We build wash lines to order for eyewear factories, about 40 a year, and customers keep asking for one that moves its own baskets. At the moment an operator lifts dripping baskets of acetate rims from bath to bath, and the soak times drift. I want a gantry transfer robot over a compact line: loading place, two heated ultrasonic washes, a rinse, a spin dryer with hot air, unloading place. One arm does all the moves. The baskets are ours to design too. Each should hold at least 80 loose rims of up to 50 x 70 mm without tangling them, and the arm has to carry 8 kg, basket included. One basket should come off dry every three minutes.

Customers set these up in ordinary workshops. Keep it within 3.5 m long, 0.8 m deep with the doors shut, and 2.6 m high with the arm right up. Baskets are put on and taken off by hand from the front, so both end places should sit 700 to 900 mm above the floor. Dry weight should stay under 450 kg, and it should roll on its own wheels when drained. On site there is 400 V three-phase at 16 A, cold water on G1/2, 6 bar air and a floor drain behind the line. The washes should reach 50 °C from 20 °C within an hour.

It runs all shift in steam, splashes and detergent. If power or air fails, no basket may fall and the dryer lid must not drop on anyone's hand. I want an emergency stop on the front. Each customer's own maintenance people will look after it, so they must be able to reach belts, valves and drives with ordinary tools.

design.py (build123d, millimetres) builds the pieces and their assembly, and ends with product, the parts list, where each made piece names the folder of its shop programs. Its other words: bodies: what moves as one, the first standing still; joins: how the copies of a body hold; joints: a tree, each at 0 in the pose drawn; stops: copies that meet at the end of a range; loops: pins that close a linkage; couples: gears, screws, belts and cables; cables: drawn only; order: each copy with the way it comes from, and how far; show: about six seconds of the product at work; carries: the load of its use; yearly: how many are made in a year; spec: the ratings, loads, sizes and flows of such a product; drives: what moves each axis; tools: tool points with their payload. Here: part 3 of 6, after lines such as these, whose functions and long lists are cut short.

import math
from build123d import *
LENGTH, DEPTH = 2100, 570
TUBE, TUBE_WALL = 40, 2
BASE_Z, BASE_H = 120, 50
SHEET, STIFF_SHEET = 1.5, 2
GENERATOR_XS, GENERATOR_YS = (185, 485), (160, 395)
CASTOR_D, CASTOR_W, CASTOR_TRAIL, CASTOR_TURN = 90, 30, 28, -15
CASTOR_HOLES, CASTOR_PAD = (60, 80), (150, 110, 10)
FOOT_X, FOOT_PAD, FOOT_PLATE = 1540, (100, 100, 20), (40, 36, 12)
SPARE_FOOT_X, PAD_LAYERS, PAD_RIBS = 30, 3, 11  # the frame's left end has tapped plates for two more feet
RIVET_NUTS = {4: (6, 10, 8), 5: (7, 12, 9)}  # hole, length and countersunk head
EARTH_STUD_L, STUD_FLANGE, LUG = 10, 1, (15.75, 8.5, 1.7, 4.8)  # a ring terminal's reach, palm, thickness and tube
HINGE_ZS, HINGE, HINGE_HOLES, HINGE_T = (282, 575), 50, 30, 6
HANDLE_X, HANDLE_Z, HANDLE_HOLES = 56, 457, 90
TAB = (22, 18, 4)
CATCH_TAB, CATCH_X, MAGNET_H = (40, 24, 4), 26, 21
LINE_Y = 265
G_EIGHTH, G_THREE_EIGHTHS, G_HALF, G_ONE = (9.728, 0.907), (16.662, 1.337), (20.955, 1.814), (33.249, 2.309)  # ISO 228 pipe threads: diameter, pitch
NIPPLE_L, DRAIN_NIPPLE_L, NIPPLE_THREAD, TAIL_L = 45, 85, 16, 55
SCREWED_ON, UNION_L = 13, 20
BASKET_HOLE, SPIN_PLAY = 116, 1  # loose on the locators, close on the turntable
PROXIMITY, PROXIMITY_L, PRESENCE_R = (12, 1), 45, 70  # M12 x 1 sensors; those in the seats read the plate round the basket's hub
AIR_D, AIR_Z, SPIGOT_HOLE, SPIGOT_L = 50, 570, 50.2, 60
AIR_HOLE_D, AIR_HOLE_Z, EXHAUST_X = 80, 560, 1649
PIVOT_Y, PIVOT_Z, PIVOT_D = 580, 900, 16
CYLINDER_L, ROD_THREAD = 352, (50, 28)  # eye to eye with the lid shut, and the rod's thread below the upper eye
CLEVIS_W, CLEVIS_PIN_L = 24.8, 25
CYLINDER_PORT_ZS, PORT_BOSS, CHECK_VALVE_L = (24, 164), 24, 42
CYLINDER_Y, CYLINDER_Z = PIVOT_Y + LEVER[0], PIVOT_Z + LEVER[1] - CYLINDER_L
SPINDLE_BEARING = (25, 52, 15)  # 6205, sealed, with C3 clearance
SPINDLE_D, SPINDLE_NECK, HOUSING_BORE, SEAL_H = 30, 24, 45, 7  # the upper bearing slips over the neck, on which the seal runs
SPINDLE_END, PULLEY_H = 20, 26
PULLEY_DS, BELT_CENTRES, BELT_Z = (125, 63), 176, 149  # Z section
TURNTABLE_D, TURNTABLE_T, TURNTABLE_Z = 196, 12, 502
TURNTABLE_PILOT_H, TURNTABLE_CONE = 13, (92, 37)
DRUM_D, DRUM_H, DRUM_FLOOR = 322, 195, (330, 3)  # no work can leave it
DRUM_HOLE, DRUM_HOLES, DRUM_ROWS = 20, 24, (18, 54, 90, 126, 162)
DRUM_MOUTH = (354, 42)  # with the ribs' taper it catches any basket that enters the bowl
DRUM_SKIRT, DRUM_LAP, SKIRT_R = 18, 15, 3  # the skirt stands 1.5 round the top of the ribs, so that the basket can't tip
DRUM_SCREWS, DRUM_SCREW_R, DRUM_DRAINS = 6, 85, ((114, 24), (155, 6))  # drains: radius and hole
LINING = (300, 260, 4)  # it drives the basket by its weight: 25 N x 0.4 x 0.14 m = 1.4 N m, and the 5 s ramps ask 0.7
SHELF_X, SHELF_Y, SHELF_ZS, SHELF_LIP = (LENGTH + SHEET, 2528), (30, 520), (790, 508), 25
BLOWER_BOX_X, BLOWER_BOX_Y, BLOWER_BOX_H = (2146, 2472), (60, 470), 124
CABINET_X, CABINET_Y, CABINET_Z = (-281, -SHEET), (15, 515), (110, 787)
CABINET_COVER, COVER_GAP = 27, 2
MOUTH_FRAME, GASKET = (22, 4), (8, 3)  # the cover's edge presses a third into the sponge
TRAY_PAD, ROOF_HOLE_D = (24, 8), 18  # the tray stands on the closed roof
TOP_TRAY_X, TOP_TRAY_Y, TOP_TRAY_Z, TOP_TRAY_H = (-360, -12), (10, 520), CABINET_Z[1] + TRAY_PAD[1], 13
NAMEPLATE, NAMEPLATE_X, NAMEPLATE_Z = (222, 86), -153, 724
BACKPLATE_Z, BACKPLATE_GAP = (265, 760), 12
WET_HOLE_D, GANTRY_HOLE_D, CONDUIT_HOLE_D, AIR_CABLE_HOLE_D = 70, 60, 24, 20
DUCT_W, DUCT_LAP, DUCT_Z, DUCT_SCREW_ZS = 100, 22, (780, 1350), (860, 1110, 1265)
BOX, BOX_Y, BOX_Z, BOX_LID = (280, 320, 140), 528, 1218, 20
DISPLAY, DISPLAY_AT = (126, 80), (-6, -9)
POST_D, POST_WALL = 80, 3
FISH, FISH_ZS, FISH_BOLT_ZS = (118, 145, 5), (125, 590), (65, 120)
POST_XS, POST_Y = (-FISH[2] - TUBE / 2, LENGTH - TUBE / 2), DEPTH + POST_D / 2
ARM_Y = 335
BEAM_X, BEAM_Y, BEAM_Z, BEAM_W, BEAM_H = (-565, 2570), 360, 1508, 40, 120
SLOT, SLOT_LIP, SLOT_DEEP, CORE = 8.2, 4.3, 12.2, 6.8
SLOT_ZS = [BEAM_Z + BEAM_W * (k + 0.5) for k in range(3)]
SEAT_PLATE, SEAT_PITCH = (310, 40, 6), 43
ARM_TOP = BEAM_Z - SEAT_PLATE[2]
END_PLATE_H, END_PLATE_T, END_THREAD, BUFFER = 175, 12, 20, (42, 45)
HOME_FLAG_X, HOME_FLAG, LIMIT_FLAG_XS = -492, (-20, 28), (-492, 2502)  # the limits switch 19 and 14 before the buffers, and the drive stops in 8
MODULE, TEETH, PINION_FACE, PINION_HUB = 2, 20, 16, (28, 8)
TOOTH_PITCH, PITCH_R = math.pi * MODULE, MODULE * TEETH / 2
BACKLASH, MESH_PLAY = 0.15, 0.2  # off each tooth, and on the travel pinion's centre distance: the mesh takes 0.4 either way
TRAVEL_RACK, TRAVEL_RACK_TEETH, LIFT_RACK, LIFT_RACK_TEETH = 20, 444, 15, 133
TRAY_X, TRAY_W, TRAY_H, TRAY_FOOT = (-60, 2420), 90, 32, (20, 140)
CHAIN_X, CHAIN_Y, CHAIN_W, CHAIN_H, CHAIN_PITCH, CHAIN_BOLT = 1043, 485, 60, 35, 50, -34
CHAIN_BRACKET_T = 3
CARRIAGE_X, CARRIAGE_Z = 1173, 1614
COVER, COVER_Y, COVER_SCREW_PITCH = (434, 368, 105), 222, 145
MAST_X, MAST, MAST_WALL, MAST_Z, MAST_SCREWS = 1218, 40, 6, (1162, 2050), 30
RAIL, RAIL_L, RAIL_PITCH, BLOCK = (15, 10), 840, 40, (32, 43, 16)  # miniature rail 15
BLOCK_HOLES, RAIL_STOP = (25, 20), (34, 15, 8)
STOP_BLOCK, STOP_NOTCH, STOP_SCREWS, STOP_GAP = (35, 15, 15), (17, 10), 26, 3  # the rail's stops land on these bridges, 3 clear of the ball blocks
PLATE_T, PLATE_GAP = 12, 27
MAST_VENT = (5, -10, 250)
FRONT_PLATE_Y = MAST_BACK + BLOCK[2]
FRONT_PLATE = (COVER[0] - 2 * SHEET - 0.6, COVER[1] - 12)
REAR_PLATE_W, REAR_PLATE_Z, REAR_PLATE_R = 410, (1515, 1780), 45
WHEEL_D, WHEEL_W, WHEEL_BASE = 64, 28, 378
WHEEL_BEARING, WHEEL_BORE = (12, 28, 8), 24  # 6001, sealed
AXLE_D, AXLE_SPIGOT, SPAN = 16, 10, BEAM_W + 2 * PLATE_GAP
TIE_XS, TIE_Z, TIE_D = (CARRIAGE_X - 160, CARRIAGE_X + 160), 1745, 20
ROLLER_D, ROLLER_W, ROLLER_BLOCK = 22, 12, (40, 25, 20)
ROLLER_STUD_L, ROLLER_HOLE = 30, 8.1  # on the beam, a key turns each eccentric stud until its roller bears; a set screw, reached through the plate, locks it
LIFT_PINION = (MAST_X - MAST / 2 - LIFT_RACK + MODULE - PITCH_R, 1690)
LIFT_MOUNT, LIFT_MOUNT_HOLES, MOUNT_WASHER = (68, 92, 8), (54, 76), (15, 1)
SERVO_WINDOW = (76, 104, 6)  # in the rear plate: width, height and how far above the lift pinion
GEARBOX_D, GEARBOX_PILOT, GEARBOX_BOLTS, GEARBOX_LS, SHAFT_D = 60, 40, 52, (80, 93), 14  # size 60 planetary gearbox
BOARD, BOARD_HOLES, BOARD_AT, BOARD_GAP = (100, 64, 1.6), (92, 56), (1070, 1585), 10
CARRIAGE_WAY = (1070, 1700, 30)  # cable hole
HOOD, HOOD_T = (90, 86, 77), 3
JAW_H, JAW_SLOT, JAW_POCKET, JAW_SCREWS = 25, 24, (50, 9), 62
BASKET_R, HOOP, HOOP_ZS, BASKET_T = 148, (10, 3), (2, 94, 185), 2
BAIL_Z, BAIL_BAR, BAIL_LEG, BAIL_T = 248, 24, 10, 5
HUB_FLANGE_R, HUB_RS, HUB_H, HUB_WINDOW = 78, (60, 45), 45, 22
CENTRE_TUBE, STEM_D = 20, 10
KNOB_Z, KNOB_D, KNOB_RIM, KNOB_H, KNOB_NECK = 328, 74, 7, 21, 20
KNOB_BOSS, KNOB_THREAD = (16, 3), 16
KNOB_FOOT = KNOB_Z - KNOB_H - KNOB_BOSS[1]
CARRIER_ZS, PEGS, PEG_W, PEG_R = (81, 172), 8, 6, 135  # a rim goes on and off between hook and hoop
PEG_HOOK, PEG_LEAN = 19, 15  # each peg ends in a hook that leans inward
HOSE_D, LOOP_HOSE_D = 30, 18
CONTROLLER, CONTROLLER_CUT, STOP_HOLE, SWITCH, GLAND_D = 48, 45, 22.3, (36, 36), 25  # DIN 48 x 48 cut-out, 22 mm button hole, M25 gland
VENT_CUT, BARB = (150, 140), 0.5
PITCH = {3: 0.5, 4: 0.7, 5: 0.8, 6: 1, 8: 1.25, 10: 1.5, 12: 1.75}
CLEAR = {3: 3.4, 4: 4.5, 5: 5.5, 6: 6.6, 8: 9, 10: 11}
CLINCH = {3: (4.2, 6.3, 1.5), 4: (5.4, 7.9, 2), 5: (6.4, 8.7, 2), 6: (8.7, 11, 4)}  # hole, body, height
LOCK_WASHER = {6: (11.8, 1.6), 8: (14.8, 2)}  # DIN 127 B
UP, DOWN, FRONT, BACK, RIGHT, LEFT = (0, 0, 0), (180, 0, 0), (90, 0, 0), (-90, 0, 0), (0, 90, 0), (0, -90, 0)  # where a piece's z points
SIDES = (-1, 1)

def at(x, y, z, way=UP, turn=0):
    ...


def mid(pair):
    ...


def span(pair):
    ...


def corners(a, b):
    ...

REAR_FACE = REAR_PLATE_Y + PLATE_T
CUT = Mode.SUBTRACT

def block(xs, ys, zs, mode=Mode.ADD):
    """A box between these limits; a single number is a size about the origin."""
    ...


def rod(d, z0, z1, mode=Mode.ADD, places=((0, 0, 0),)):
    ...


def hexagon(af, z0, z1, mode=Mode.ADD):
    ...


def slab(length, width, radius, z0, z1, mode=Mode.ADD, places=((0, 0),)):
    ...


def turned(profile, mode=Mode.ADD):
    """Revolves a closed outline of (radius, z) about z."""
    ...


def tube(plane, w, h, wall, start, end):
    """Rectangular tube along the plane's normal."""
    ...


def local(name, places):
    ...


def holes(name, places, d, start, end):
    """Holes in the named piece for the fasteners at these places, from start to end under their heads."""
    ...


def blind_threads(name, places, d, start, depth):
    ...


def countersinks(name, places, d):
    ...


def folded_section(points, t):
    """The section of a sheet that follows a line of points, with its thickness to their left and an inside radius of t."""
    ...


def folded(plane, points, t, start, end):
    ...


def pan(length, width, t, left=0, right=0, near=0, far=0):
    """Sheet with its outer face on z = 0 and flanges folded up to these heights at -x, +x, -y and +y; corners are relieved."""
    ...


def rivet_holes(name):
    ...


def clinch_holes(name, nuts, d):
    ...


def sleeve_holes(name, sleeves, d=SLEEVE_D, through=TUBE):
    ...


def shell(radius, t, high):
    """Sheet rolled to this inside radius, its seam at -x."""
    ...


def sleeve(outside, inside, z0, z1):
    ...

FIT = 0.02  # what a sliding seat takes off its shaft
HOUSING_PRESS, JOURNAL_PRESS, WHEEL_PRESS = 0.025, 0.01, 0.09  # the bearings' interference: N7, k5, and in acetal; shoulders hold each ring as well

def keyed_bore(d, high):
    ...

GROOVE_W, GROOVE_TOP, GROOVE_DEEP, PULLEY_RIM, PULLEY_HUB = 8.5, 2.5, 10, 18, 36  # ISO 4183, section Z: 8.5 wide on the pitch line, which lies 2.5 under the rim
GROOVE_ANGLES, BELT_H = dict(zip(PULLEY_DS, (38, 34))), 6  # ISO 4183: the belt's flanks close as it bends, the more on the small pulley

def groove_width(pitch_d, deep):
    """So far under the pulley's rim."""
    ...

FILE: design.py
def make_turntable():
    top, pilot = TURNTABLE_T + TURNTABLE_CONE[1], (BASKET_HOLE - SPIN_PLAY) / 2
    with BuildPart() as table:
        turned([(0, 0), (TURNTABLE_D / 2, 0), (TURNTABLE_D / 2, TURNTABLE_T), (pilot, TURNTABLE_T), (pilot, TURNTABLE_T + TURNTABLE_PILOT_H), (TURNTABLE_CONE[0] / 2, top), (0, top)])
        keyed_bore(SPINDLE_END, top)
        holes("Turntable", ["Drum screw"], 5, DRUM_FLOOR[1], DRUM_FLOOR[1] + TURNTABLE_T)
    return table.part

def make_drum_floor():
    with BuildPart() as floor:
        with BuildSketch():
            Circle(DRUM_FLOOR[0] / 2)
            Circle((BASKET_HOLE - SPIN_PLAY) / 2 + 0.1, mode=CUT)
            for radius, hole in DRUM_DRAINS:
                with PolarLocations(radius, 2 * DRUM_SCREWS):
                    Circle(hole / 2, mode=CUT)
        extrude(amount=DRUM_FLOOR[1])
        holes("Drum floor", ["Drum screw"], CLEAR[5], 0, DRUM_FLOOR[1])
    return floor.part


DRUM_ANGLES = [360 * (k + 0.5) / DRUM_HOLES for k in range(DRUM_HOLES)]


def make_drum():
    with BuildPart() as drum:
        shell(DRUM_D / 2, SHEET, DRUM_H)
        rod(DRUM_HOLE, -2 * SHEET, 2 * SHEET, CUT, [Rot(0, 0, a) * at(DRUM_D / 2, 0, z, RIGHT) for a in DRUM_ANGLES for z in DRUM_ROWS])
    return drum.part


MOUTH_INSIDE = [(DRUM_MOUTH[0] / 2, DRUM_MOUTH[1]), (DRUM_D / 2 - SHEET, DRUM_SKIRT), (DRUM_D / 2 - SHEET, SKIRT_R)]


def make_drum_mouth():
    r = DRUM_D / 2
    with BuildPart() as mouth:
        with BuildSketch(Plane.XZ):
            add(folded_section(MOUTH_INSIDE, SHEET))
            Polygon((r - SHEET, SKIRT_R), (r - SHEET, -0.3), (r - 0.5, 1), (r, SKIRT_R), align=None)  # its edge leads into the drum
        revolve(axis=Axis.Z)
    return mouth.part


def make_drum_lining():
    return sleeve(*LINING[:2], 0, LINING[2])


# ---------------------------------------------------------------- shelf and hot-air box
def make_upper_shelf():
    with BuildPart() as shelf:
        pan(span(SHELF_X), span(SHELF_Y), STIFF_SHEET, *[SHELF_LIP] * 4)
        holes("Upper shelf", ["Shelf screw"], CLEAR[5], 0, STIFF_SHEET)
        holes("Upper shelf", ["Locator nut"], CLINCH[6][0], 0, STIFF_SHEET)
        holes("Upper shelf", ["Proximity nut"], PROXIMITY[0] + 1, 0, STIFF_SHEET)
    return shelf.part


def make_lower_shelf():
    with BuildPart() as shelf:
        pan(span(SHELF_X) - SHELF_LIP, span(SHELF_Y), STIFF_SHEET, left=SHELF_LIP, near=SHELF_LIP, far=SHELF_LIP)
        holes("Lower shelf", ["Shelf screw", "Blower screw"], CLEAR[5], 0, STIFF_SHEET)
        clinch_holes("Lower shelf", "Corner nut", 4)
    return shelf.part


def make_shelf_side():
    with BuildPart() as side:
        pan(span(SHELF_ZS), span(SHELF_Y), STIFF_SHEET, near=SHELF_LIP, far=SHELF_LIP)
    return side.part


def make_blower_base():
    with BuildPart() as base:
        pan(span(BLOWER_BOX_X) - 2 * SHEET, span(BLOWER_BOX_Y) - 2 * SHEET, STIFF_SHEET, right=BLOWER_BOX_H - 8, near=24, far=24)
        holes("Blower base", ["Blower screw"], CLEAR[5], 0, 4)
        clinch_holes("Blower base", "Blower cover nut", 4)
    return base.part


def make_blower_cover():
    with BuildPart() as cover:
        pan(span(BLOWER_BOX_X), span(BLOWER_BOX_Y), SHEET, *[BLOWER_BOX_H - 2] * 4)
        holes("Blower cover", ["Blower cover screw"], CLEAR[4], 0, SHEET)
        with BuildSketch(Plane.YZ.offset(-span(BLOWER_BOX_X) / 2)):  # a notch lets it lift off the hose
            with Locations((0, BLOWER_BOX_H)):
                SlotCenterToCenter(2 * (AIR_Z - SHELF_ZS[1]), AIR_HOLE_D, rotation=90)
        extrude(amount=SHEET, mode=CUT)
        for k in range(-7, 8):  # intake slots at the back
            block((16 * k - 3, 16 * k + 3), (-span(BLOWER_BOX_Y) / 2, SHEET - span(BLOWER_BOX_Y) / 2), (25, 85), CUT)
    return cover.part


# ---------------------------------------------------------------- cabinet, duct and control box
def window(name, places, w, h):
    with Locations(*local(name, places)):
        Box(w, h, 2 * SHEET + 1, mode=CUT)


def make_cabinet():
    with BuildPart() as cabinet:
        pan(span(CABINET_Z), span(CABINET_Y), SHEET, near=span(CABINET_X), far=span(CABINET_X))
        window("Cabinet", ["Filter fan", "Outlet filter"], *VENT_CUT)
        holes("Cabinet", ["Hanger washer"], CLEAR[6], 0, SHEET)
        clinch_holes("Cabinet", "Nameplate nut", 3)
        holes("Cabinet", ["Wall grommet"], WET_HOLE_D, 0, 2 * SHEET)
        holes("Cabinet", ["Grommet"], GANTRY_HOLE_D, 0, SHEET)
        holes("Cabinet", ["Gland"], GLAND_D + 0.4, 0, SHEET)
        holes("Cabinet", ["Isolator"], STOP_HOLE, 0, SHEET)
    return cabinet.part


def make_cabinet_floor():
    with BuildPart() as floor:
        slab(span(CABINET_X) - SHEET, span(CABINET_Y) - 2 * SHEET, 2, 0, SHEET)
    return floor.part


def make_cabinet_roof():
    with BuildPart() as roof:
        slab(span(CABINET_X) - SHEET, span(CABINET_Y) - 2 * SHEET, 2, 0, SHEET)
        holes("Cabinet roof", ["Roof grommet"], ROOF_HOLE_D, 0, SHEET)
    return roof.part


def make_tray_pad():
    with BuildPart() as pad:
        slab(TRAY_PAD[0], TRAY_PAD[0], 3, 0, TRAY_PAD[1])
        rod(4, 0, TRAY_PAD[1], CUT)
    return pad.part


def make_mouth_frame():
    high, wide = span(CABINET_Z) - 2 * SHEET, span(CABINET_Y) - 2 * SHEET
    with BuildPart() as frame:
        block(high, wide, (-MOUTH_FRAME[1], 0))
        slab(high - 2 * MOUTH_FRAME[0], wide - 2 * MOUTH_FRAME[0], 6, -MOUTH_FRAME[1], 0, CUT)
        holes("Mouth frame", ["Cover post"], 4, 0, MOUTH_FRAME[1])
    return frame.part


def make_cover_gasket():
    with BuildPart() as gasket:
        block(span(CABINET_Z), span(CABINET_Y), (0, GASKET[1]))
        block(span(CABINET_Z) - 2 * GASKET[0], span(CABINET_Y) - 2 * GASKET[0], (0, GASKET[1]), CUT)
    return gasket.part


def make_cabinet_cover():
    with BuildPart() as cover:
        pan(span(CABINET_Z), span(CABINET_Y), SHEET, *[CABINET_COVER] * 4)
        holes("Cabinet cover", ["Cabinet cover screw"], CLEAR[4], 0, SHEET)
    return cover.part


def make_top_tray():
    with BuildPart() as tray:
        pan(span(TOP_TRAY_X), span(TOP_TRAY_Y), STIFF_SHEET, *[TOP_TRAY_H] * 4)
        holes("Top tray", ["Top tray screw"], CLEAR[4], 0, STIFF_SHEET)
        holes("Top tray", ["Locator nut"], CLINCH[6][0], 0, STIFF_SHEET)
        holes("Top tray", ["Proximity nut"], PROXIMITY[0] + 1, 0, STIFF_SHEET)
    return tray.part


def make_nameplate():
    with BuildPart() as plate:
        slab(*NAMEPLATE, 2, 0, 1)
        holes("Nameplate", ["Nameplate screw"], CLEAR[3], 0, 1)
    return plate.part


def make_backplate():
    with BuildPart() as plate:
        slab(span(BACKPLATE_Z), span(CABINET_Y) - 60, 3, 0, STIFF_SHEET)
        holes("Backplate", ["Backplate stud nut"], CLEAR[5], 0, STIFF_SHEET)
        holes("Backplate", ["Earth screw"], CLINCH[5][0], 0, STIFF_SHEET)
        clinch_holes("Backplate", "Backplate nut", 4)
    return plate.part


def make_duct():
    with BuildPart() as duct:
        pan(span(DUCT_Z), POST_D, STIFF_SHEET, near=DUCT_W, far=DUCT_LAP)
        holes("Duct", ["Duct screw"], CLEAR[5], 0, STIFF_SHEET)
        clinch_holes("Duct", "Duct nut", 4)
        holes("Duct", ["Duct grommet"], CONDUIT_HOLE_D, 0, STIFF_SHEET)
    return duct.part


def make_duct_cover():
    with BuildPart() as cover:
        pan(span(DUCT_Z), POST_D + 2 * SHEET, SHEET, near=DUCT_LAP, far=DUCT_W)
        holes("Duct cover", ["Duct cover screw"], CLEAR[4], 0, SHEET)
    return cover.part


def make_control_box():
    with BuildPart() as box:
        pan(*BOX[:2], SHEET, *[BOX[2] - BOX_LID - 2] * 4)
        holes("Control box", ["Control box screw"], CLEAR[5], 0, SHEET)
        clinch_holes("Control box", "Box terminal nut", 3)
        holes("Control box", ["Gland"], GLAND_D + 0.4, 0, SHEET)
    return box.part


def make_control_lid():
    with BuildPart() as lid:
        pan(*BOX[:2], SHEET, *[BOX_LID] * 4)
        window("Control lid", ["Temperature controller"], CONTROLLER_CUT, CONTROLLER_CUT)
        window("Control lid", ["Display"], DISPLAY[0] - 10, DISPLAY[1] - 10)
        holes("Control lid", ["Stop button", "Start switch"], STOP_HOLE, 0, SHEET)
        holes("Control lid", ["Control lid screw"], CLEAR[4], 0, SHEET)
    return lid.part


def make_lid_tab():
    with BuildPart() as tab:
        block((-8, 28), TAB[1], (0, TAB[2]))
        rod(4, 0, TAB[2], CUT)
    return tab.part


def make_legend_plate():
    with BuildPart() as plate:
        slab(28, 86, 1, 0, 2)
    return plate.part


def make_label_plate():
    with BuildPart() as plate:
        slab(44, 18, 1, 0, 2)
    return plate.part


def make_stop_collar():
    return sleeve(64, STOP_HOLE, 0, 1)


# ---------------------------------------------------------------- posts and beam
POST_H = ARM_TOP - POST_D / 2 - BASE_Z  # to the middle of the mitre
ARM_L = POST_Y - ARM_Y - STIFF_SHEET


def post():
    tube(Plane.XY, TUBE, POST_D, POST_WALL, 0, POST_H + POST_D)
    split(bisect_by=Plane((0, 0, POST_H), z_dir=(0, -1, 1)), keep=Keep.BOTTOM)


def make_left_post():
    with BuildPart() as column:
        post()
        sleeve_holes("Left post", "Post sleeve")
        rivet_holes("Left post")
        holes("Left post", ["Post grommet"], CONDUIT_HOLE_D, 0, TUBE)
    return column.part


def make_right_post():
    with BuildPart() as column:
        post()
        sleeve_holes("Right post", "Post sleeve")
        sleeve_holes("Right post", "Long sleeve", through=POST_D)
    return column.part


def make_post_arm():
    with BuildPart() as arm:
        tube(Plane.XZ, TUBE, POST_D, POST_WALL, -POST_D, ARM_L)
        split(bisect_by=Plane((0, 0, 0), z_dir=(0, -1, 1)), keep=Keep.TOP)
        rivet_holes("Post arm")
    return arm.part


def make_arm_cap():
    with BuildPart() as cap:
        slab(TUBE, POST_D, 1.5 * POST_WALL, 0, STIFF_SHEET)
    return cap.part


def make_seat_plate():
    with BuildPart() as plate:
        slab(*SEAT_PLATE[:2], 2, 0, SEAT_PLATE[2])
        holes("Seat plate", ["Beam screw"], CLEAR[8], 0, SEAT_PLATE[2])
    return plate.part


def make_fish_plate():
    with BuildPart() as plate:
        with BuildSketch(Plane.YZ):
            with Locations((0, FISH[1] / 2)):
                RectangleRounded(*FISH[:2], 3)
        extrude(amount=FISH[2] / 2, both=True)
        holes("Fish plate", ["Fish bolt"], CLEAR[8], 0, FISH[2])
    return plate.part


def make_beam():
    slot = [(SLOT / 2, 0), (SLOT / 2, SLOT_LIP), (10.25, SLOT_LIP), (10.25, 7), (5, SLOT_DEEP)]
    void = [(17, 6.5), (12, 6.5), (5.5, 12.5)]
    cells = [z - BEAM_Z - BEAM_H / 2 for z in SLOT_ZS]
    with BuildPart() as beam:
        with BuildSketch(Plane.YZ):
            RectangleRounded(BEAM_W, BEAM_H, 2)
            mouths = [Location((s * BEAM_W / 2, z), 90 * s) for s in SIDES for z in cells] + [Location((0, s * BEAM_H / 2), 90 + 90 * s) for s in SIDES]
            with Locations(*mouths):
                Polygon(*slot, *[(-a, b) for a, b in slot[::-1]], align=None, mode=CUT)
            with Locations(*[(0, s * BEAM_W / 2) for s in SIDES]):
                half = [*void, *[(-a, b) for a, b in void[::-1]]]
                Polygon(*half, *[(-a, -b) for a, b in half], align=None, mode=CUT)
            with Locations(*[(0, z) for z in cells]):
                Circle(CORE / 2, mode=CUT)
        extrude(amount=span(BEAM_X))
        holes("Beam", ["End screw"], 8, END_PLATE_T, END_PLATE_T + END_THREAD)
    return beam.part


def make_end_plate():
    with BuildPart() as plate:
        with BuildSketch(Plane.YZ):
            with Locations((0, END_PLATE_H / 2)):
                RectangleRounded(BEAM_W, END_PLATE_H, 2)
        extrude(amount=END_PLATE_T / 2, both=True)
        holes("End plate", ["End screw"], CLEAR[8], 0, END_PLATE_T)
        holes("End plate", ["Buffer"], 8, 0, END_PLATE_T)
    return plate.part


def make_home_flag():
    with BuildPart() as flag:
        folded(Plane.YZ, [(-12, 0), (BEAM_W / 2 + 8, 0), (BEAM_W / 2 + 8, 40)], STIFF_SHEET, *HOME_FLAG)
        holes("Home flag", ["Home flag screw"], CLEAR[6], 0, STIFF_SHEET)
    return flag.part


def make_limit_flag():
    with BuildPart() as flag:
        slab(40, 18, 2, 0, 6)
        rod(CLEAR[6], 0, 6, CUT)
        countersinks("Limit flag", ["Limit flag screw"], 6)
    return flag.part


def make_chain_tray():
    with BuildPart() as tray:
        block(span(TRAY_X), TRAY_W, (0, TRAY_H))
        block(span(TRAY_X), TRAY_W - 2 * STIFF_SHEET, (STIFF_SHEET, TRAY_H), CUT)
        holes("Chain tray", ["Chain fixed screw"], CLEAR[5], 0, STIFF_SHEET)
    return tray.part


def make_tray_foot():
    with BuildPart() as foot:
        tube(Plane.XZ, TRAY_FOOT[0], TRAY_FOOT[0], TUBE_WALL, -TRAY_FOOT[1] / 2, TRAY_FOOT[1] / 2)
        holes("Tray foot", ["Tray screw"], CLEAR[5], 0, TRAY_FOOT[0])
    return foot.part


# ---------------------------------------------------------------- carriage
CARRIAGE_HOLE = [at(CARRIAGE_WAY[0], FRONT_PLATE_Y, CARRIAGE_WAY[1], FRONT)]


def make_front_plate():
    name = "Front plate"
    with BuildPart() as plate:
        slab(*FRONT_PLATE, 3, 0, PLATE_T)
        slab(110, 60, 12, 0, PLATE_T, CUT, [(s * 135, -132) for s in SIDES])  # lightening
        holes(name, ["Lift gearbox"], GEARBOX_D + 6, 0, PLATE_T)
        holes(name, CARRIAGE_HOLE, CARRIAGE_WAY[2], 0, PLATE_T)
        holes(name, ["Front tie screw"], CLEAR[6], 0, PLATE_T)
        holes(name, ["Axle washer"], WHEEL_BEARING[0], 0, PLATE_T)
        holes(name, ["Roller lock screw"], CLEAR[6], -PLATE_T - 2, 0)
        holes(name, ["Stop block screw"], CLEAR[4], 0, PLATE_T)
        holes(name, ["Roller block screw"], CLEAR[5], 0, PLATE_T)
        holes(name, ["Rail block screw"], CLEAR[3], 0, PLATE_T)
        holes(name, ["Lift mount washer"], CLEAR[6], 0, PLATE_T)  # their play sets the mesh, with the mast in place
        holes(name, ["Sensor screw", "Board screw"], 3, 0, 2 * PLATE_T)
        blind_threads(name, ["Cover screw"], 4, SHEET, 11)
    return plate.part


def make_rear_plate():
    name = "Rear plate"
    with BuildPart() as plate:
        with BuildSketch() as outline:
            Rectangle(REAR_PLATE_W, span(REAR_PLATE_Z))
            fillet(outline.vertices().group_by(Axis.Y)[-1], REAR_PLATE_R)
            fillet(outline.vertices().group_by(Axis.Y)[0], 3)
        extrude(amount=PLATE_T)
        slab(*SERVO_WINDOW[:2], 6, 0, PLATE_T, CUT, [(LIFT_PINION[0] - CARRIAGE_X, LIFT_PINION[1] + SERVO_WINDOW[2] - mid(REAR_PLATE_Z))])  # the lift servo passes, and a key for its mount
        holes(name, ["Travel gearbox"], GEARBOX_PILOT, -PLATE_T, 0)
        holes(name, CARRIAGE_HOLE, CARRIAGE_WAY[2], 0, SPAN + 2 * PLATE_T)
        holes(name, ["Rear tie screw"], CLEAR[6], 0, PLATE_T)
        holes(name, ["Axle washer"], WHEEL_BEARING[0], 0, PLATE_T)
        holes(name, ["Roller lock screw"], CLEAR[6], -PLATE_T - 2, 0)
        holes(name, ["Roller block screw", "Travel gearbox screw"], CLEAR[5], 0, PLATE_T)
        holes(name, ["Keeper spacer"], ROLLER_HOLE, 0, PLATE_T)
        holes(name, ["Chain bracket screw"], 5, 0, 3 + PLATE_T)
        holes(name, ["Sensor screw"], 3, 0, 2 * PLATE_T)
    return plate.part


def make_carriage_cover():
    x = MAST_X - CARRIAGE_X
    with BuildPart() as cover:
        pan(*COVER[:2], SHEET, *[COVER[2]] * 4)
        block((x - MAST / 2 - LIFT_RACK - 4, x + MAST / 2 + 6), COVER[1], (LINE_Y - MAST / 2 - COVER_Y - 4, COVER[2]), CUT)  # the mast passes
        holes("Carriage cover", ["Cover screw"], CLEAR[4], 0, SHEET)
    return cover.part


def make_wheel():
    r, z, seat, floor = WHEEL_D / 2, WHEEL_W / 2, (WHEEL_BEARING[1] - WHEEL_PRESS) / 2, WHEEL_W / 2 - WHEEL_BEARING[2]
    half = [(WHEEL_BORE / 2, floor), (seat, floor), (seat, z - 0.5), (seat + 0.5, z), (r - 1.5, z), (r, z - 1.5)]
    with BuildPart() as wheel:
        turned(half + [(a, -b) for a, b in half[::-1]])
    return wheel.part


def make_wheel_axle():
    r, end = (WHEEL_BEARING[0] - FIT) / 2, SPAN / 2 + AXLE_SPIGOT
    with BuildPart() as axle:
        turned([(0, -end), (r - 0.5, -end), (r, 0.5 - end), (r, -SPAN / 2), (AXLE_D / 2, -SPAN / 2), (AXLE_D / 2, -WHEEL_W / 2), (r, -WHEEL_W / 2), (r, end - 0.5), (r - 0.5, end), (0, end)])
        blind_threads("Wheel axle", ["Axle washer"], 6, PLATE_T - AXLE_SPIGOT, 15)
    return axle.part


def make_bearing_spacer():
    z = WHEEL_W / 2 - WHEEL_BEARING[2]
    return sleeve(AXLE_D, WHEEL_BEARING[0] + 0.2, -z, z)


def make_axle_sleeve():
    return sleeve(AXLE_D, WHEEL_BEARING[0] + 0.2, WHEEL_W / 2, SPAN / 2)


def make_keeper_spacer():
    return sleeve(AXLE_D, 8.2, 0, 8)


def make_tie_bar():
    with BuildPart() as bar:
        rod(TIE_D, -SPAN / 2, SPAN / 2)
        blind_threads("Tie bar", ["Front tie screw", "Rear tie screw"], 6, PLATE_T, 15)
    return bar.part


def make_roller_block():
    back = PLATE_GAP - ROLLER_D / 2
    with BuildPart() as holder:
        block(ROLLER_BLOCK[0], (back - ROLLER_BLOCK[1], back), (0, ROLLER_BLOCK[2]))
        rod(ROLLER_HOLE, 0, ROLLER_BLOCK[2], CUT)
        blind_threads("Roller block", ["Roller block screw"], 5, PLATE_T, 11)
        holes("Roller block", ["Roller lock screw"], 5, -2, 14)
    return holder.part


def make_lift_mount():
    with BuildPart() as mount:
        slab(*LIFT_MOUNT[:2], 4, 0, LIFT_MOUNT[2])
        rod(GEARBOX_PILOT, 0, LIFT_MOUNT[2], CUT)
        holes("Lift mount", ["Lift gearbox screw"], CLEAR[5], 0, LIFT_MOUNT[2])
        holes("Lift mount", ["Lift mount washer"], 5, PLATE_T, PLATE_T + LIFT_MOUNT[2])
    return mount.part


def make_stop_block():
    with BuildPart() as stop:
        block(*STOP_BLOCK[:2], (0, STOP_BLOCK[2]))
        block(STOP_NOTCH[0], STOP_BLOCK[1], (STOP_BLOCK[2] - STOP_NOTCH[1], STOP_BLOCK[2]), CUT)  # the rail passes
        holes("Stop block", ["Stop block screw"], 4, PLATE_T, PLATE_T + STOP_BLOCK[2])
    return stop.part


PRESSURE_ANGLE = math.radians(20)


def make_pinion():
    base, root, tip = PITCH_R * math.cos(PRESSURE_ANGLE), PITCH_R - 1.25 * MODULE, PITCH_R + MODULE

    def half_angle(r):
        roll = math.acos(min(base / r, 1))
        return (TOOTH_PITCH / 2 - BACKLASH) / 2 / PITCH_R + math.tan(PRESSURE_ANGLE) - PRESSURE_ANGLE - math.tan(roll) + roll

    def point(r, angle):
        return (r * math.cos(angle), r * math.sin(angle))

    radii, step = [base + (tip - base) * k / 5 for k in range(6)], 2 * math.pi / TEETH
    with BuildPart() as pinion:
        with BuildSketch(Plane.XY.offset(PINION_HUB[1])):
            with BuildLine():
                for k in range(TEETH):
                    a, foot = k * step, half_angle(base) + 0.012
                    for s in SIDES:
                        Line(point(root, a + s * foot), point(base, a + s * half_angle(base)))
                        Spline(*[point(r, a + s * half_angle(r)) for r in radii])
                    ThreePointArc(point(tip, a - half_angle(tip)), point(tip, a), point(tip, a + half_angle(tip)))
                    ThreePointArc(point(root, a + foot), point(root, a + step / 2), point(root, a + step - foot))
            make_face()
        extrude(amount=PINION_FACE)
        rod(PINION_HUB[0], 0, PINION_HUB[1])
        keyed_bore(SHAFT_D, PINION_HUB[1] + PINION_FACE)
        holes("Pinion", ["Pinion screw"], 4, -2, 8)
    return pinion.part


def make_chain_bracket():
    with BuildPart() as bracket:
        folded(Plane.YZ, [(CHAIN_Y + CHAIN_W / 2 + 6 - REAR_FACE, 0), (0, 0), (0, -40)], CHAIN_BRACKET_T, -30, 12)
        holes("Chain bracket", ["Chain bracket screw", "Chain moving screw"], CLEAR[5], 0, CHAIN_BRACKET_T)
    return bracket.part


def make_carriage_board():
    with BuildPart() as board:
        block(BOARD[0], BOARD[1], (0, BOARD[2]))
        rod(3.2, 0, BOARD[2], CUT, corners(*BOARD_HOLES))
    return board.part


# ---------------------------------------------------------------- mast and head
def make_mast():
    with BuildPart() as mast:
        with BuildSketch():
            RectangleRounded(MAST, MAST, 2)
            RectangleRounded(MAST - 2 * MAST_WALL, MAST - 2 * MAST_WALL, MAST_WALL, mode=CUT)
            with Locations((MAST / 2, -3)):
                Rectangle(6, 6, mode=CUT)  # the groove down its side
        extrude(amount=span(MAST_Z))
        holes("Mast", ["Lift rail screw"], 3, 0, RAIL[1] + MAST_WALL)
        holes("Mast", ["Rail stop screw"], 4, 0, RAIL_STOP[2] + MAST_WALL + 1)
        holes("Mast", ["Lift rack screw"], CLEAR[5], 0, MAST)
        rod(MAST_VENT[0], -MAST_WALL - 3, 0, CUT, [at(MAST_VENT[1], -MAST / 2, MAST_VENT[2], FRONT)])
        blind_threads("Mast", ["Hood screw"], 4, HOOD_T, 15)
        blind_threads("Mast", ["Mast cap screw"], 4, 4, 10)
    return mast.part


def make_mast_cap():
    with BuildPart() as cap:
        slab(MAST, MAST, 2, 0, 4)
        holes("Mast cap", ["Mast cap screw"], CLEAR[4], 0, 4)
    return cap.part


def make_rail_stop():
    with BuildPart() as stop:
        slab(*RAIL_STOP[:2], 1, 0, RAIL_STOP[2])
        holes("Rail stop", ["Rail stop screw"], CLEAR[4], 0, RAIL_STOP[2])
    return stop.part


def make_hood():
    with BuildPart() as hood:
        pan(*HOOD[:2], HOOD_T, near=HOOD[2], far=HOOD[2])
        holes("Hood", ["Hood screw"], CLEAR[4], 0, HOOD_T)
        holes("Hood", ["Jaw screw"], CLEAR[5], 0, HOOD_T)
    return hood.part


def make_jaw():
    x, inner, outer = HOOD[0] / 2, JAW_SLOT / 2, HOOD[1] / 2 - HOOD_T
    with BuildPart() as jaw:
        with BuildSketch():
            Polygon((-x + 14, inner), (x - 14, inner), (x, inner + 8), (x, outer), (-x, outer), (-x, inner + 8), align=None)  # the slot flares at both ends
        extrude(amount=JAW_H)
        rod(JAW_POCKET[0], JAW_H - JAW_POCKET[1], JAW_H, CUT)
        blind_threads("Jaw", ["Jaw screw"], 5, HOOD_T, 11)
    return jaw.part


# ---------------------------------------------------------------- basket
def make_basket_base():
    with BuildPart() as base:
        with BuildSketch():
            Circle(BASKET_R)
            Circle(BASKET_R - 16, mode=CUT)
            Rectangle(2 * BASKET_R - 8, 14)
            Rectangle(14, 2 * BASKET_R - 8)
            Circle(HUB_FLANGE_R + 4)
            Circle(BASKET_HOLE / 2, mode=CUT)
        extrude(amount=BASKET_T)
    return base.part


def make_hoop():
    with BuildPart() as hoop:
        shell(BASKET_R - HOOP[1], HOOP[1], HOOP[0])
    return hoop.part


STAY_H = HOOP_ZS[2] + HOOP[0]
RIB = [(BASKET_R, 0), (BASKET_R + 3, 0), (BASKET_R + BAIL_LEG, 18), (BASKET_R + BAIL_LEG, STAY_H - 8)]  # the four ribs lead the basket into the dryer's drum


def make_basket_stay():
    with BuildPart() as stay:
        with BuildSketch(Plane.XZ):
            Polygon(*RIB, (BASKET_R + 3, STAY_H), (BASKET_R, STAY_H), align=None)
        extrude(amount=BAIL_T / 2, both=True)
    return stay.part


def make_bail():
    r, under = BASKET_R, BAIL_Z - BAIL_BAR
    half = [(r - BAIL_BAR, under), (r - BAIL_BAR, STAY_H), (r, STAY_H), *RIB, (r + 2, STAY_H + 6), (r + 2, BAIL_Z)]
    with BuildPart() as bail:
        with BuildSketch(Plane.XZ) as outline:
            Polygon(*half, *[(-x, z) for x, z in half[::-1]], align=None)
            fillet([v for v in outline.vertices() if v.Y > under - 1], 5)
        extrude(amount=BAIL_T / 2, both=True)
    return bail.part


HUB_INSIDE = [(CENTRE_TUBE / 2 - 4, BASKET_T + HUB_H - SHEET), (HUB_RS[1], BASKET_T + HUB_H - SHEET), (HUB_RS[0], BASKET_T), (HUB_FLANGE_R, BASKET_T)]
HUB_SLOPE = math.atan2(HUB_RS[0] - HUB_RS[1], HUB_H - SHEET)
HUB_WINDOWS = [Rot(0, 0, 60 * k + 30) * at(mid(HUB_RS), 0, BASKET_T + (HUB_H - SHEET) / 2, (0, 90 - math.degrees(HUB_SLOPE), 0)) for k in range(6)]


def make_basket_hub():
    with BuildPart() as hub:
        with BuildSketch(Plane.XZ):
            add(folded_section(HUB_INSIDE, SHEET))
        revolve(axis=Axis.Z)
        rod(HUB_WINDOW, -6, 6, CUT, HUB_WINDOWS)
    return hub.part


CENTRE_TUBE_Z = (BASKET_T + HUB_H, BAIL_Z - BAIL_BAR)


def make_centre_tube():
    return sleeve(CENTRE_TUBE, CENTRE_TUBE - 2 * TUBE_WALL, *CENTRE_TUBE_Z)


def make_carrier():  # spinning, the work leans on the drum and stays behind the hooks
    tip = (PEG_R - PEG_HOOK * math.sin(math.radians(PEG_LEAN)), PEG_HOOK * math.cos(math.radians(PEG_LEAN)))
    with BuildPart() as carrier:
        rod(52, 0, BASKET_T)
        for k in range(PEGS):
            folded(Plane.XZ.rotated((0, 0, 360 * k / PEGS)), [(CENTRE_TUBE, 0), (PEG_R, 0), tip], BASKET_T, -PEG_W / 2, PEG_W / 2)
        rod(CENTRE_TUBE + 0.2, 0, BASKET_T, CUT)
    return carrier.part


STEM_TOP, STEM_THREAD = KNOB_FOOT + KNOB_THREAD, 28


def make_stem():
    with BuildPart() as stem:
        turned([(0, BAIL_Z), (STEM_D / 2, BAIL_Z), (STEM_D / 2, STEM_TOP - STEM_THREAD), (4, STEM_TOP - STEM_THREAD), (4, STEM_TOP - 1), (3, STEM_TOP), (0, STEM_TOP)])
    return stem.part


def make_knob():
    neck = KNOB_Z - KNOB_H
    with BuildPart() as knob:
        turned([(0, KNOB_FOOT), (KNOB_BOSS[0] / 2, KNOB_FOOT), (KNOB_BOSS[0] / 2, neck), (KNOB_NECK / 2, neck), (KNOB_D / 2, KNOB_Z - KNOB_RIM), (KNOB_D / 2, KNOB_Z - 2), (KNOB_D / 2 - 2, KNOB_Z), (0, KNOB_Z)])
        rod(8, KNOB_FOOT, STEM_TOP + 2, CUT)
        rod(8 - PITCH[8], KNOB_FOOT, STEM_TOP + 4.5, CUT)
    return knob.part


# ---------------------------------------------------------------- standard fasteners
HEX_KEY = {3: 2.5, 4: 3, 5: 4, 6: 5, 8: 6, 10: 8}
FLATS = {3: 5.5, 4: 7, 5: 8, 6: 10, 8: 13, 10: 16, 12: 18}


def make_cap_screw(d, length):  # ISO 4762
    with BuildPart() as screw:
        rod({3: 5.5, 4: 7, 5: 8.5, 6: 10, 8: 13, 10: 16}[d], 0, d)
        rod(d, -length, 0)
        hexagon(HEX_KEY[d], d / 2, d, CUT)
    return screw.part


def make_button_screw(d, length):  # ISO 7380
    r, high = {3: 5.7, 4: 7.6, 5: 9.5, 6: 10.5}[d] / 2, 0.55 * d
    with BuildPart() as screw:
        turned([(0, -length), (d / 2, -length), (d / 2, 0), (r, 0), (r, 0.15 * high), (0.88 * r, 0.45 * high), (0.42 * r, high), (0, high)])
        hexagon(HEX_KEY[d] - 1 + 0.5 * (d < 5), 0.4 * high, high, CUT)
    return screw.part


def make_countersunk_screw(d, length):  # ISO 10642
    with BuildPart() as screw:
        turned([(0, -length), (d / 2, -length), (d / 2, -0.62 * d), (1.12 * d, 0), (0, 0)])
        hexagon(HEX_KEY[d] - 1, -0.4 * d, 0, CUT)
    return screw.part


def make_set_screw(d, length):  # ISO 4026
    with BuildPart() as screw:
        turned([(0, -length), (0.3 * d, -length), (d / 2, 0.2 * d - length), (d / 2, 0), (0, 0)])
        hexagon(d / 2, -d / 2, 0, CUT)
    return screw.part


def make_hexagon_bolt(d, length):  # ISO 4017
    with BuildPart() as bolt:
        hexagon(FLATS[d], 0, {6: 4, 8: 5.3, 10: 6.4}[d])
        rod(d, -length, 0)
    return bolt.part


NUT_H = {5: 4.7, 6: 5.2, 8: 6.8, 10: 8.4, 12: 10.8}


def make_nut(d, high=None):  # ISO 4032
    high = high or NUT_H[d]
    with BuildPart() as nut:
        hexagon(FLATS[d], 0, high)
        rod(d, 0, high, CUT)
    return nut.part


def make_thin_nut(d):  # ISO 4035
    return make_nut(d, d / 2)


def make_lock_nut(d):  # ISO 7040
    high = NUT_H[d] + 0.3 * d
    with BuildPart() as nut:
        hexagon(FLATS[d], 0, NUT_H[d])
        turned([(0, NUT_H[d]), (0.47 * FLATS[d], NUT_H[d]), (0.4 * FLATS[d], high), (0, high)])
        rod(d, 0, high, CUT)
    return nut.part


def make_lock_washer(d):
    return sleeve(LOCK_WASHER[d][0], d + 0.1, 0, LOCK_WASHER[d][1])


def make_weld_stud(d, length):  # ISO 13918 PT
    with BuildPart() as stud:
        rod(d + 1.5, 0, STUD_FLANGE)
        rod(d, 0, length)
    return stud.part


def make_clinch_nut(d):
    hole, body, high = CLINCH[d]
    with BuildPart() as nut:
        rod(body, 0, high)
        rod(hole, -0.9, 0)
        rod(d, -0.9, high, CUT)
    return nut.part


def make_rivet_nut(d):  # its thread is the far half
    hole, long, head = RIVET_NUTS[d]
    r, neck = hole / 2, d / 2 + 0.3
    with BuildPart() as nut:
        turned([(neck, 0), (head / 2, 0), (r, r - head / 2), (r, -long), (d / 2, -long), (d / 2, -long / 2), (neck, -long / 2)])
    return nut.part


def make_slot_nut(d):
    with BuildPart() as nut:
        with BuildSketch(Plane.YZ):
            half = [(3.9, 1.2), (3.9, 0), (6.75, 0), (6.75, -4), (4.4, -6.4)]
            Polygon(*half, *[(-y, z) for y, z in half[::-1]], align=None)
        extrude(amount=10, both=True)
        rod(d, -6.4, 1.2, CUT)
    return nut.part


def make_standoff(d, length):  # female at its top, with a stud below
    with BuildPart() as standoff:
        hexagon(FLATS[d], 0, length)
        rod(d, -6, 0)
        rod(d, length - 2 * d - 1, length, CUT)
    return standoff.part


def make_key(width, length):  # DIN 6885 A
    with BuildPart() as key:
        with BuildSketch():
            SlotOverall(length, width)
        extrude(amount=width)
    return key.part


def make_dowel(d, length):  # ISO 2338
    with BuildPart() as pin:
        rod(d, 0, length)
        chamfer(pin.edges().filter_by(GeomType.CIRCLE), d / 10)
    return pin.part


def bearing_split(size):
    return size[0] + 0.32 * (size[1] - size[0])


def make_inner_ring(size):
    return sleeve(bearing_split(size), size[0], 0, size[2])


def make_outer_ring(size):
    return sleeve(size[1], bearing_split(size) + 0.1, 0, size[2])


# ---------------------------------------------------------------- bought units
CASTOR_H = BASE_Z - CASTOR_PAD[2]
CASTOR_AXLE = Rot(0, 0, CASTOR_TURN) * at(CASTOR_TRAIL, 0, CASTOR_D / 2 - CASTOR_H, FRONT)
PEDAL_PIN = Rot(0, 0, CASTOR_TURN) * at(46, 0, -18, FRONT)


def make_castor():
    with BuildPart() as castor:
        slab(CASTOR_HOLES[0] + 22, CASTOR_HOLES[1] + 22, 7, -3, 0)
        rod(CLEAR[8], -3, 0, CUT, corners(*CASTOR_HOLES))
        rod(60, -14, -3)
        for s in SIDES:
            with BuildSketch(Plane.XZ.rotated((0, 0, CASTOR_TURN)).offset(s * (CASTOR_W / 2 + 3.5))) as cheek:
                Polygon((-24, -12), (52, -12), (56, -24), (CASTOR_TRAIL + 12, -38), (CASTOR_TRAIL + 12, -76), (CASTOR_TRAIL - 10, -78), (-24, -32), align=None)
                fillet(cheek.vertices().sort_by(Axis.Y)[:5], 6)
            extrude(amount=1.5, both=True)
        rod(8, -CASTOR_W / 2 - 5, CASTOR_W / 2 + 5, places=[CASTOR_AXLE])
        for s in SIDES:
            rod(14, s * (CASTOR_W / 2 + 5), s * (CASTOR_W / 2 + 10), places=[CASTOR_AXLE])
        rod(5, -CASTOR_W, CASTOR_W, CUT, [PEDAL_PIN])
    return castor.part


def make_castor_wheel():
    with BuildPart() as wheel:
        rod(CASTOR_D, -CASTOR_W / 2, CASTOR_W / 2, places=[CASTOR_AXLE])
        fillet(wheel.edges().filter_by(GeomType.CIRCLE), 9)
        for s in SIDES:
            rod(0.65 * CASTOR_D, s * (CASTOR_W / 2 - 4), s * CASTOR_W / 2, CUT, [CASTOR_AXLE])
        rod(24, -CASTOR_W / 2 - 2, CASTOR_W / 2 + 2, places=[CASTOR_AXLE])
        rod(8.1, -CASTOR_W, CASTOR_W, CUT, [CASTOR_AXLE])
    return wheel.part


def make_castor_pedal():
    with BuildPart() as pedal:
        with BuildSketch(Plane.XZ.rotated((0, 0, CASTOR_TURN))):
            Polygon((40, -14), (64, -14), (90, -26), (88, -30), (76, -28), (74, -42), (66, -34), (40, -19), align=None)
        extrude(amount=CASTOR_W / 2 + 2, both=True)
        rod(5, -CASTOR_W / 2 - 5, CASTOR_W / 2 + 5, places=[PEDAL_PIN])
    return pedal.part

def make_foot_pad():
    long, wide, high = FOOT_PAD
    with BuildPart() as pad:
        slab(long - 3, wide - 3, 3, 0, high - 1)
        for k in range(PAD_LAYERS):
            slab(long, wide, 4, k * high / PAD_LAYERS, (k + 1) * high / PAD_LAYERS - 1)
        with GridLocations(1, (wide - 12) / (PAD_RIBS - 1), 1, PAD_RIBS):
            block(long - 8, 4, (high - 1, high))
        rod(60, high - 1, high)
    return pad.part


def make_levelling_foot():
    with BuildPart() as foot:
        turned([(0, 0), (28, 0), (28, 4), (24, 12), (12, 20), (0, 20)])
        hexagon(19, 20, 30)
        rod(12, 30, BASE_Z - FOOT_PAD[2] + 16)
    return foot.part


HINGE_AXIS_Y, HINGE_KNUCKLE = -HINGE_T - 1, 13


def hinge_leaf(side, knuckles, gaps):
    block((side * 0.5, side * HINGE / 2), (-HINGE_T, 0), HINGE)
    for z0, z1 in gaps:
        rod(HINGE_KNUCKLE + 0.6, z0, z1, CUT, [(0, HINGE_AXIS_Y)])
    for z0, z1 in knuckles:
        rod(HINGE_KNUCKLE, z0, z1, places=[(0, HINGE_AXIS_Y)])
    rod(CLEAR[5], -1, HINGE_T, CUT, [at(side * HINGE_HOLES / 2, 0, s * HINGE_HOLES / 2, FRONT) for s in SIDES])


def make_hinge_frame_leaf():
    with BuildPart() as leaf:
        hinge_leaf(1, [(-HINGE / 2, -12), (12, HINGE / 2)], [(-12, 12)])
        rod(5, -12, 12, places=[(0, HINGE_AXIS_Y)])
    return leaf.part


def make_hinge_door_leaf():
    with BuildPart() as leaf:
        hinge_leaf(-1, [(-11.9, 11.9)], [(-HINGE / 2, -11.9), (11.9, HINGE / 2)])
        rod(5.1, -12, 12, CUT, [(0, HINGE_AXIS_Y)])
    return leaf.part


def make_handle():
    y = HANDLE_HOLES / 2
    with BuildPart() as handle:
        with BuildSketch(Plane.YZ) as side:
            half = [(y - 8, 0), (y + 9, 0), (y + 8, 18), (y - 8, 36)]
            Polygon(*half, *[(-a, b) for a, b in half[::-1]], (8 - y, 16), (16 - y, 27), (y - 16, 27), (y - 8, 16), align=None)
            fillet([v for v in side.vertices() if v.Y > 1], 5)
        extrude(amount=9, both=True)
        rod(6, 0, 11, CUT, [(0, s * y) for s in SIDES])
    return handle.part


def make_door_magnet():
    with BuildPart() as magnet:
        rod(20, 0, MAGNET_H)
        rod(4, -6, 0)
    return magnet.part


DRAIN_VALVE_L, FILL_VALVE_L = 105, 100


def make_drain_valve():
    with BuildPart() as valve:
        hexagon(40, 0, 18)
        rod(46, 18, 56)
        hexagon(40, 56, 74)
        rod(HOSE_D - 2, 74, DRAIN_VALVE_L)
        rod(12, 20, 40, places=[at(0, 0, 37, FRONT)])
        block(70, (-46, -40), (27, 47))
        rod(G_ONE[0], 0, 16, CUT)
        rod(22, 0, DRAIN_VALVE_L, CUT)
    return valve.part


def make_fill_valve():
    with BuildPart() as valve:
        rod(18.4, SCREWED_ON, UNION_L - 3)  # the union nut draws this collar, with its gasket, onto the nipple
        rod(16, SCREWED_ON, 24)
        block(28, 28, (24, 52))
        block(30, (14, 54), (22, 52))  # coil
        rod(G_HALF[0], 52, FILL_VALVE_L)
        rod(12, 0, FILL_VALVE_L, CUT)
    return valve.part


def make_fill_union():
    with BuildPart() as nut:
        hexagon(27, 0, UNION_L)
        rod(G_HALF[0], 0, UNION_L - 3, CUT)
        rod(16.2, 0, UNION_L, CUT)
    return nut.part


def make_hose_tail(size, flats, hose):
    with BuildPart() as tail:
        hexagon(flats, 0, 20)
        rod(hose - 4, 20, TAIL_L)
        rod(size[0], 0, 16, CUT)
        rod(hose - 8, 0, TAIL_L, CUT)
    return tail.part


def make_level_switch():
    with BuildPart() as switch:
        hexagon(24, 0, 8)
        rod(14, 8, 20)
        turned([(0, -16), (G_THREE_EIGHTHS[0] / 2, -9), (G_THREE_EIGHTHS[0] / 2, 0), (0, 0)])
    return switch.part


def make_bath_probe():
    with BuildPart() as probe:
        hexagon(24, 0, 8)
        rod(14, 8, 20)
        rod(G_THREE_EIGHTHS[0], -9, 0)
        rod(6, -70, -9)
    return probe.part


def make_proximity_sensor():  # its face is at z = 0
    with BuildPart() as sensor:
        rod(PROXIMITY[0], -PROXIMITY_L, 0)
    return sensor.part


def make_proximity_nut():
    with BuildPart() as nut:
        hexagon(17, 0, 4)
        rod(PROXIMITY[0], 0, 4, CUT)
    return nut.part


def make_level_nut():
    with BuildPart() as nut:
        hexagon(24, 0, 5)
        rod(G_THREE_EIGHTHS[0], 0, 5, CUT)
    return nut.part


TRANSDUCER_H = 58


def make_transducer():
    with BuildPart() as transducer:
        turned([(0, 0), (24, 0), (24, 5), (19, 22), (19, 24), (17.5, 24), (17.5, 36), (19, 36), (19, 50), (8, 50), (8, TRANSDUCER_H), (0, TRANSDUCER_H)])
        hexagon(8, TRANSDUCER_H - 5, TRANSDUCER_H, CUT)
        for z in (27, 33):
            block((17, 27), 6, (z - 0.4, z + 0.4))  # solder tags
    return transducer.part


def make_tank_heater():
    with BuildPart() as heater:
        slab(300, 200, 6, 0, 2)
        block(40, (-95, -65), (2, 14))  # thermostat, probe and leads
    return heater.part


def make_generator():
    with BuildPart() as generator:
        slab(span(GENERATOR_XS) + 24, 200, 4, 0, 2)
        block(span(GENERATOR_XS) - 40, 210, (2, 100))
        for k in range(-8, 9):
            block((12 * k - 2, 12 * k + 2), 120, (98, 100), CUT)
        holes("Generator", ["Generator screw"], CLEAR[5], 0, 2)
    return generator.part


PUMP_H, FILTER_H = 130, 170


def make_pump():
    with BuildPart() as pump:
        slab(60, 144, 5, 0, 4)
        rod(84, 4, 80)
        rod(96, 80, PUMP_H - 20)
        rod(18, PUMP_H - 20, PUMP_H)
        rod(18, 40, 68, places=[at(0, 0, 95, RIGHT)])
        holes("Pump", ["Pump screw"], CLEAR[5], 0, 4)
    return pump.part


def make_filter():
    with BuildPart() as housing:
        slab(60, 144, 5, 0, 4)
        rod(96, 4, 36)
        rod(84, 36, FILTER_H - 20)
        rod(18, FILTER_H - 20, FILTER_H)
        rod(18, 40, 68, places=[at(0, 0, 95, RIGHT)])
        holes("Filter", ["Pump screw"], CLEAR[5], 0, 4)
    return housing.part


def make_pivot_bush():
    with BuildPart() as bush:
        rod(PIVOT_D + 8, 0, 1)
        rod(PIVOT_D + 2.06, -16, 0)
        rod(PIVOT_D + 0.05, -16, 1, CUT)
    return bush.part


def make_rod_end():
    with BuildPart() as body:
        rod(26, -5.25, 5.25, places=[Rot(*RIGHT)])
        rod(15, -43, -11)
        hexagon(17, -43, -36.5)
        rod(10, -43, -23, CUT)
        Sphere(9.55, mode=CUT)
    return body.part


def make_rod_end_ball():
    with BuildPart() as ball:
        Sphere(9.5)
        Box(14, 20, 20, mode=Mode.INTERSECT)
        rod(10, -8, 8, CUT, [Rot(*RIGHT)])
    return ball.part


def make_cylinder():
    with BuildPart() as barrel:
        turned([(0, 14), (19, 14), (19, 35), (17, 35), (17, 153), (19, 153), (19, 176), (12, 176), (12, 196), (0, 196)])
        block(16, 24, (0, 14))
        rod(24, -8, 8, places=[Rot(*RIGHT)])
        rod(10.05, -8, 8, CUT, [Rot(*RIGHT)])
        rod(11, 15, 32, places=[at(0, 0, CYLINDER_PORT_ZS[0], LEFT)])  # push-in tee with a flow control
        rod(16, 15, PORT_BOSS, places=[at(0, 0, CYLINDER_PORT_ZS[1], LEFT)])
        rod(G_EIGHTH[0], PORT_BOSS - 8, PORT_BOSS, CUT, [at(0, 0, CYLINDER_PORT_ZS[1], LEFT)])
        for z in (48, 140):
            block(10, (16, 24), (z - 11, z + 11))  # reed switches
        rod(32, 35, 153, CUT)
        rod(12.1, 153, 196, CUT)
    return barrel.part


def make_cylinder_rod():
    start, end = (CYLINDER_L - z for z in ROD_THREAD)
    with BuildPart() as piston:
        turned([(0, 135), (15.95, 135), (15.95, 153), (6, 153), (6, start), (5, start), (5, end), (0, end)])
    return piston.part


def make_check_valve():  # it traps the air that holds the lid up until the other port has pressure
    with BuildPart() as valve:
        rod(G_EIGHTH[0], -6, 0)
        hexagon(14, 0, 6)
        rod(18, 6, 30)
        rod(11, 30, CHECK_VALVE_L)
        rod(9, 0, 18, places=[at(0, 0, 18, LEFT)])  # pilot port
    return valve.part


def make_cylinder_foot():
    wall = DEPTH + SHEET - CYLINDER_Y
    with BuildPart() as foot:
        block(68, (wall, wall + 4), 26)
        for s in SIDES:
            block((s * 8.1, s * CLEVIS_W / 2), (wall, 0), 26)
            rod(26, s * 8.1, s * CLEVIS_W / 2, places=[Rot(*RIGHT)])
        rod(10, -13, 13, CUT, [Rot(*RIGHT)])
        holes("Cylinder foot", ["Cylinder foot screw"], CLEAR[5], 0, 4)
    return foot.part


def make_cylinder_pin():  # ISO 7379
    with BuildPart() as screw:
        rod(16, 0, 7)
        rod(10 - FIT, -CLEVIS_PIN_L, 0)
        rod(8, -CLEVIS_PIN_L - 13, 0)
        hexagon(5, 3, 7, CUT)
    return screw.part


def make_air_valve():
    with BuildPart() as valve:
        block(76, 36, (0, 22))
        for s in SIDES:
            block((s * 38, s * 72), 28, (0, 22))  # coils
        rod(11, 22, 34, places=[(0, s * 9) for s in SIDES])
        rod(11, 18, 30, places=[at(0, 0, 11, BACK)])
        holes("Air valve", ["Air valve screw"], CLEAR[4], 0, 22)
    return valve.part


def make_air_regulator():
    with BuildPart() as regulator:
        slab(100, 30, 3, 0, 3)
        block(40, 40, (3, 43))
        rod(32, 20, 85, places=[at(0, 0, 23, BACK)])  # filter bowl
        rod(28, 20, 55, places=[at(0, 0, 23, FRONT)])  # knob
        rod(36, 43, 58)  # gauge
        rod(12, -34, 34, places=[at(0, 0, 23, RIGHT)])  # shop air comes in at the right
        holes("Air regulator", ["Regulator screw"], CLEAR[4], 0, 3)
    return regulator.part


def make_spindle_seal():
    d, outside = SPINDLE_NECK, SPINDLE_BEARING[1]
    with BuildPart() as seal:
        turned([(d / 2, 2), (d / 2 + 3, 0), (d / 2 + 4, SEAL_H - 2), (outside / 2 - 2, SEAL_H - 2), (outside / 2 - 2, 0), (outside / 2, 0), (outside / 2, SEAL_H), (d / 2 + 1.5, SEAL_H)])
    return seal.part


def belt_section(k, angle):
    """The belt as it lies in a pulley's groove, so far round from the line of centres."""
    d = PULLEY_DS[k]
    with BuildSketch(Pos(k * BELT_CENTRES, 0, 0) * Rot(0, 0, angle) * Plane.XZ.location) as section:
        Polygon(*[(d / 2 + GROOVE_TOP - deep, s * groove_width(d, deep) / 2) for deep, s in ((0, -1), (0, 1), (BELT_H, 1), (BELT_H, -1))], align=None)
    return section.sketch
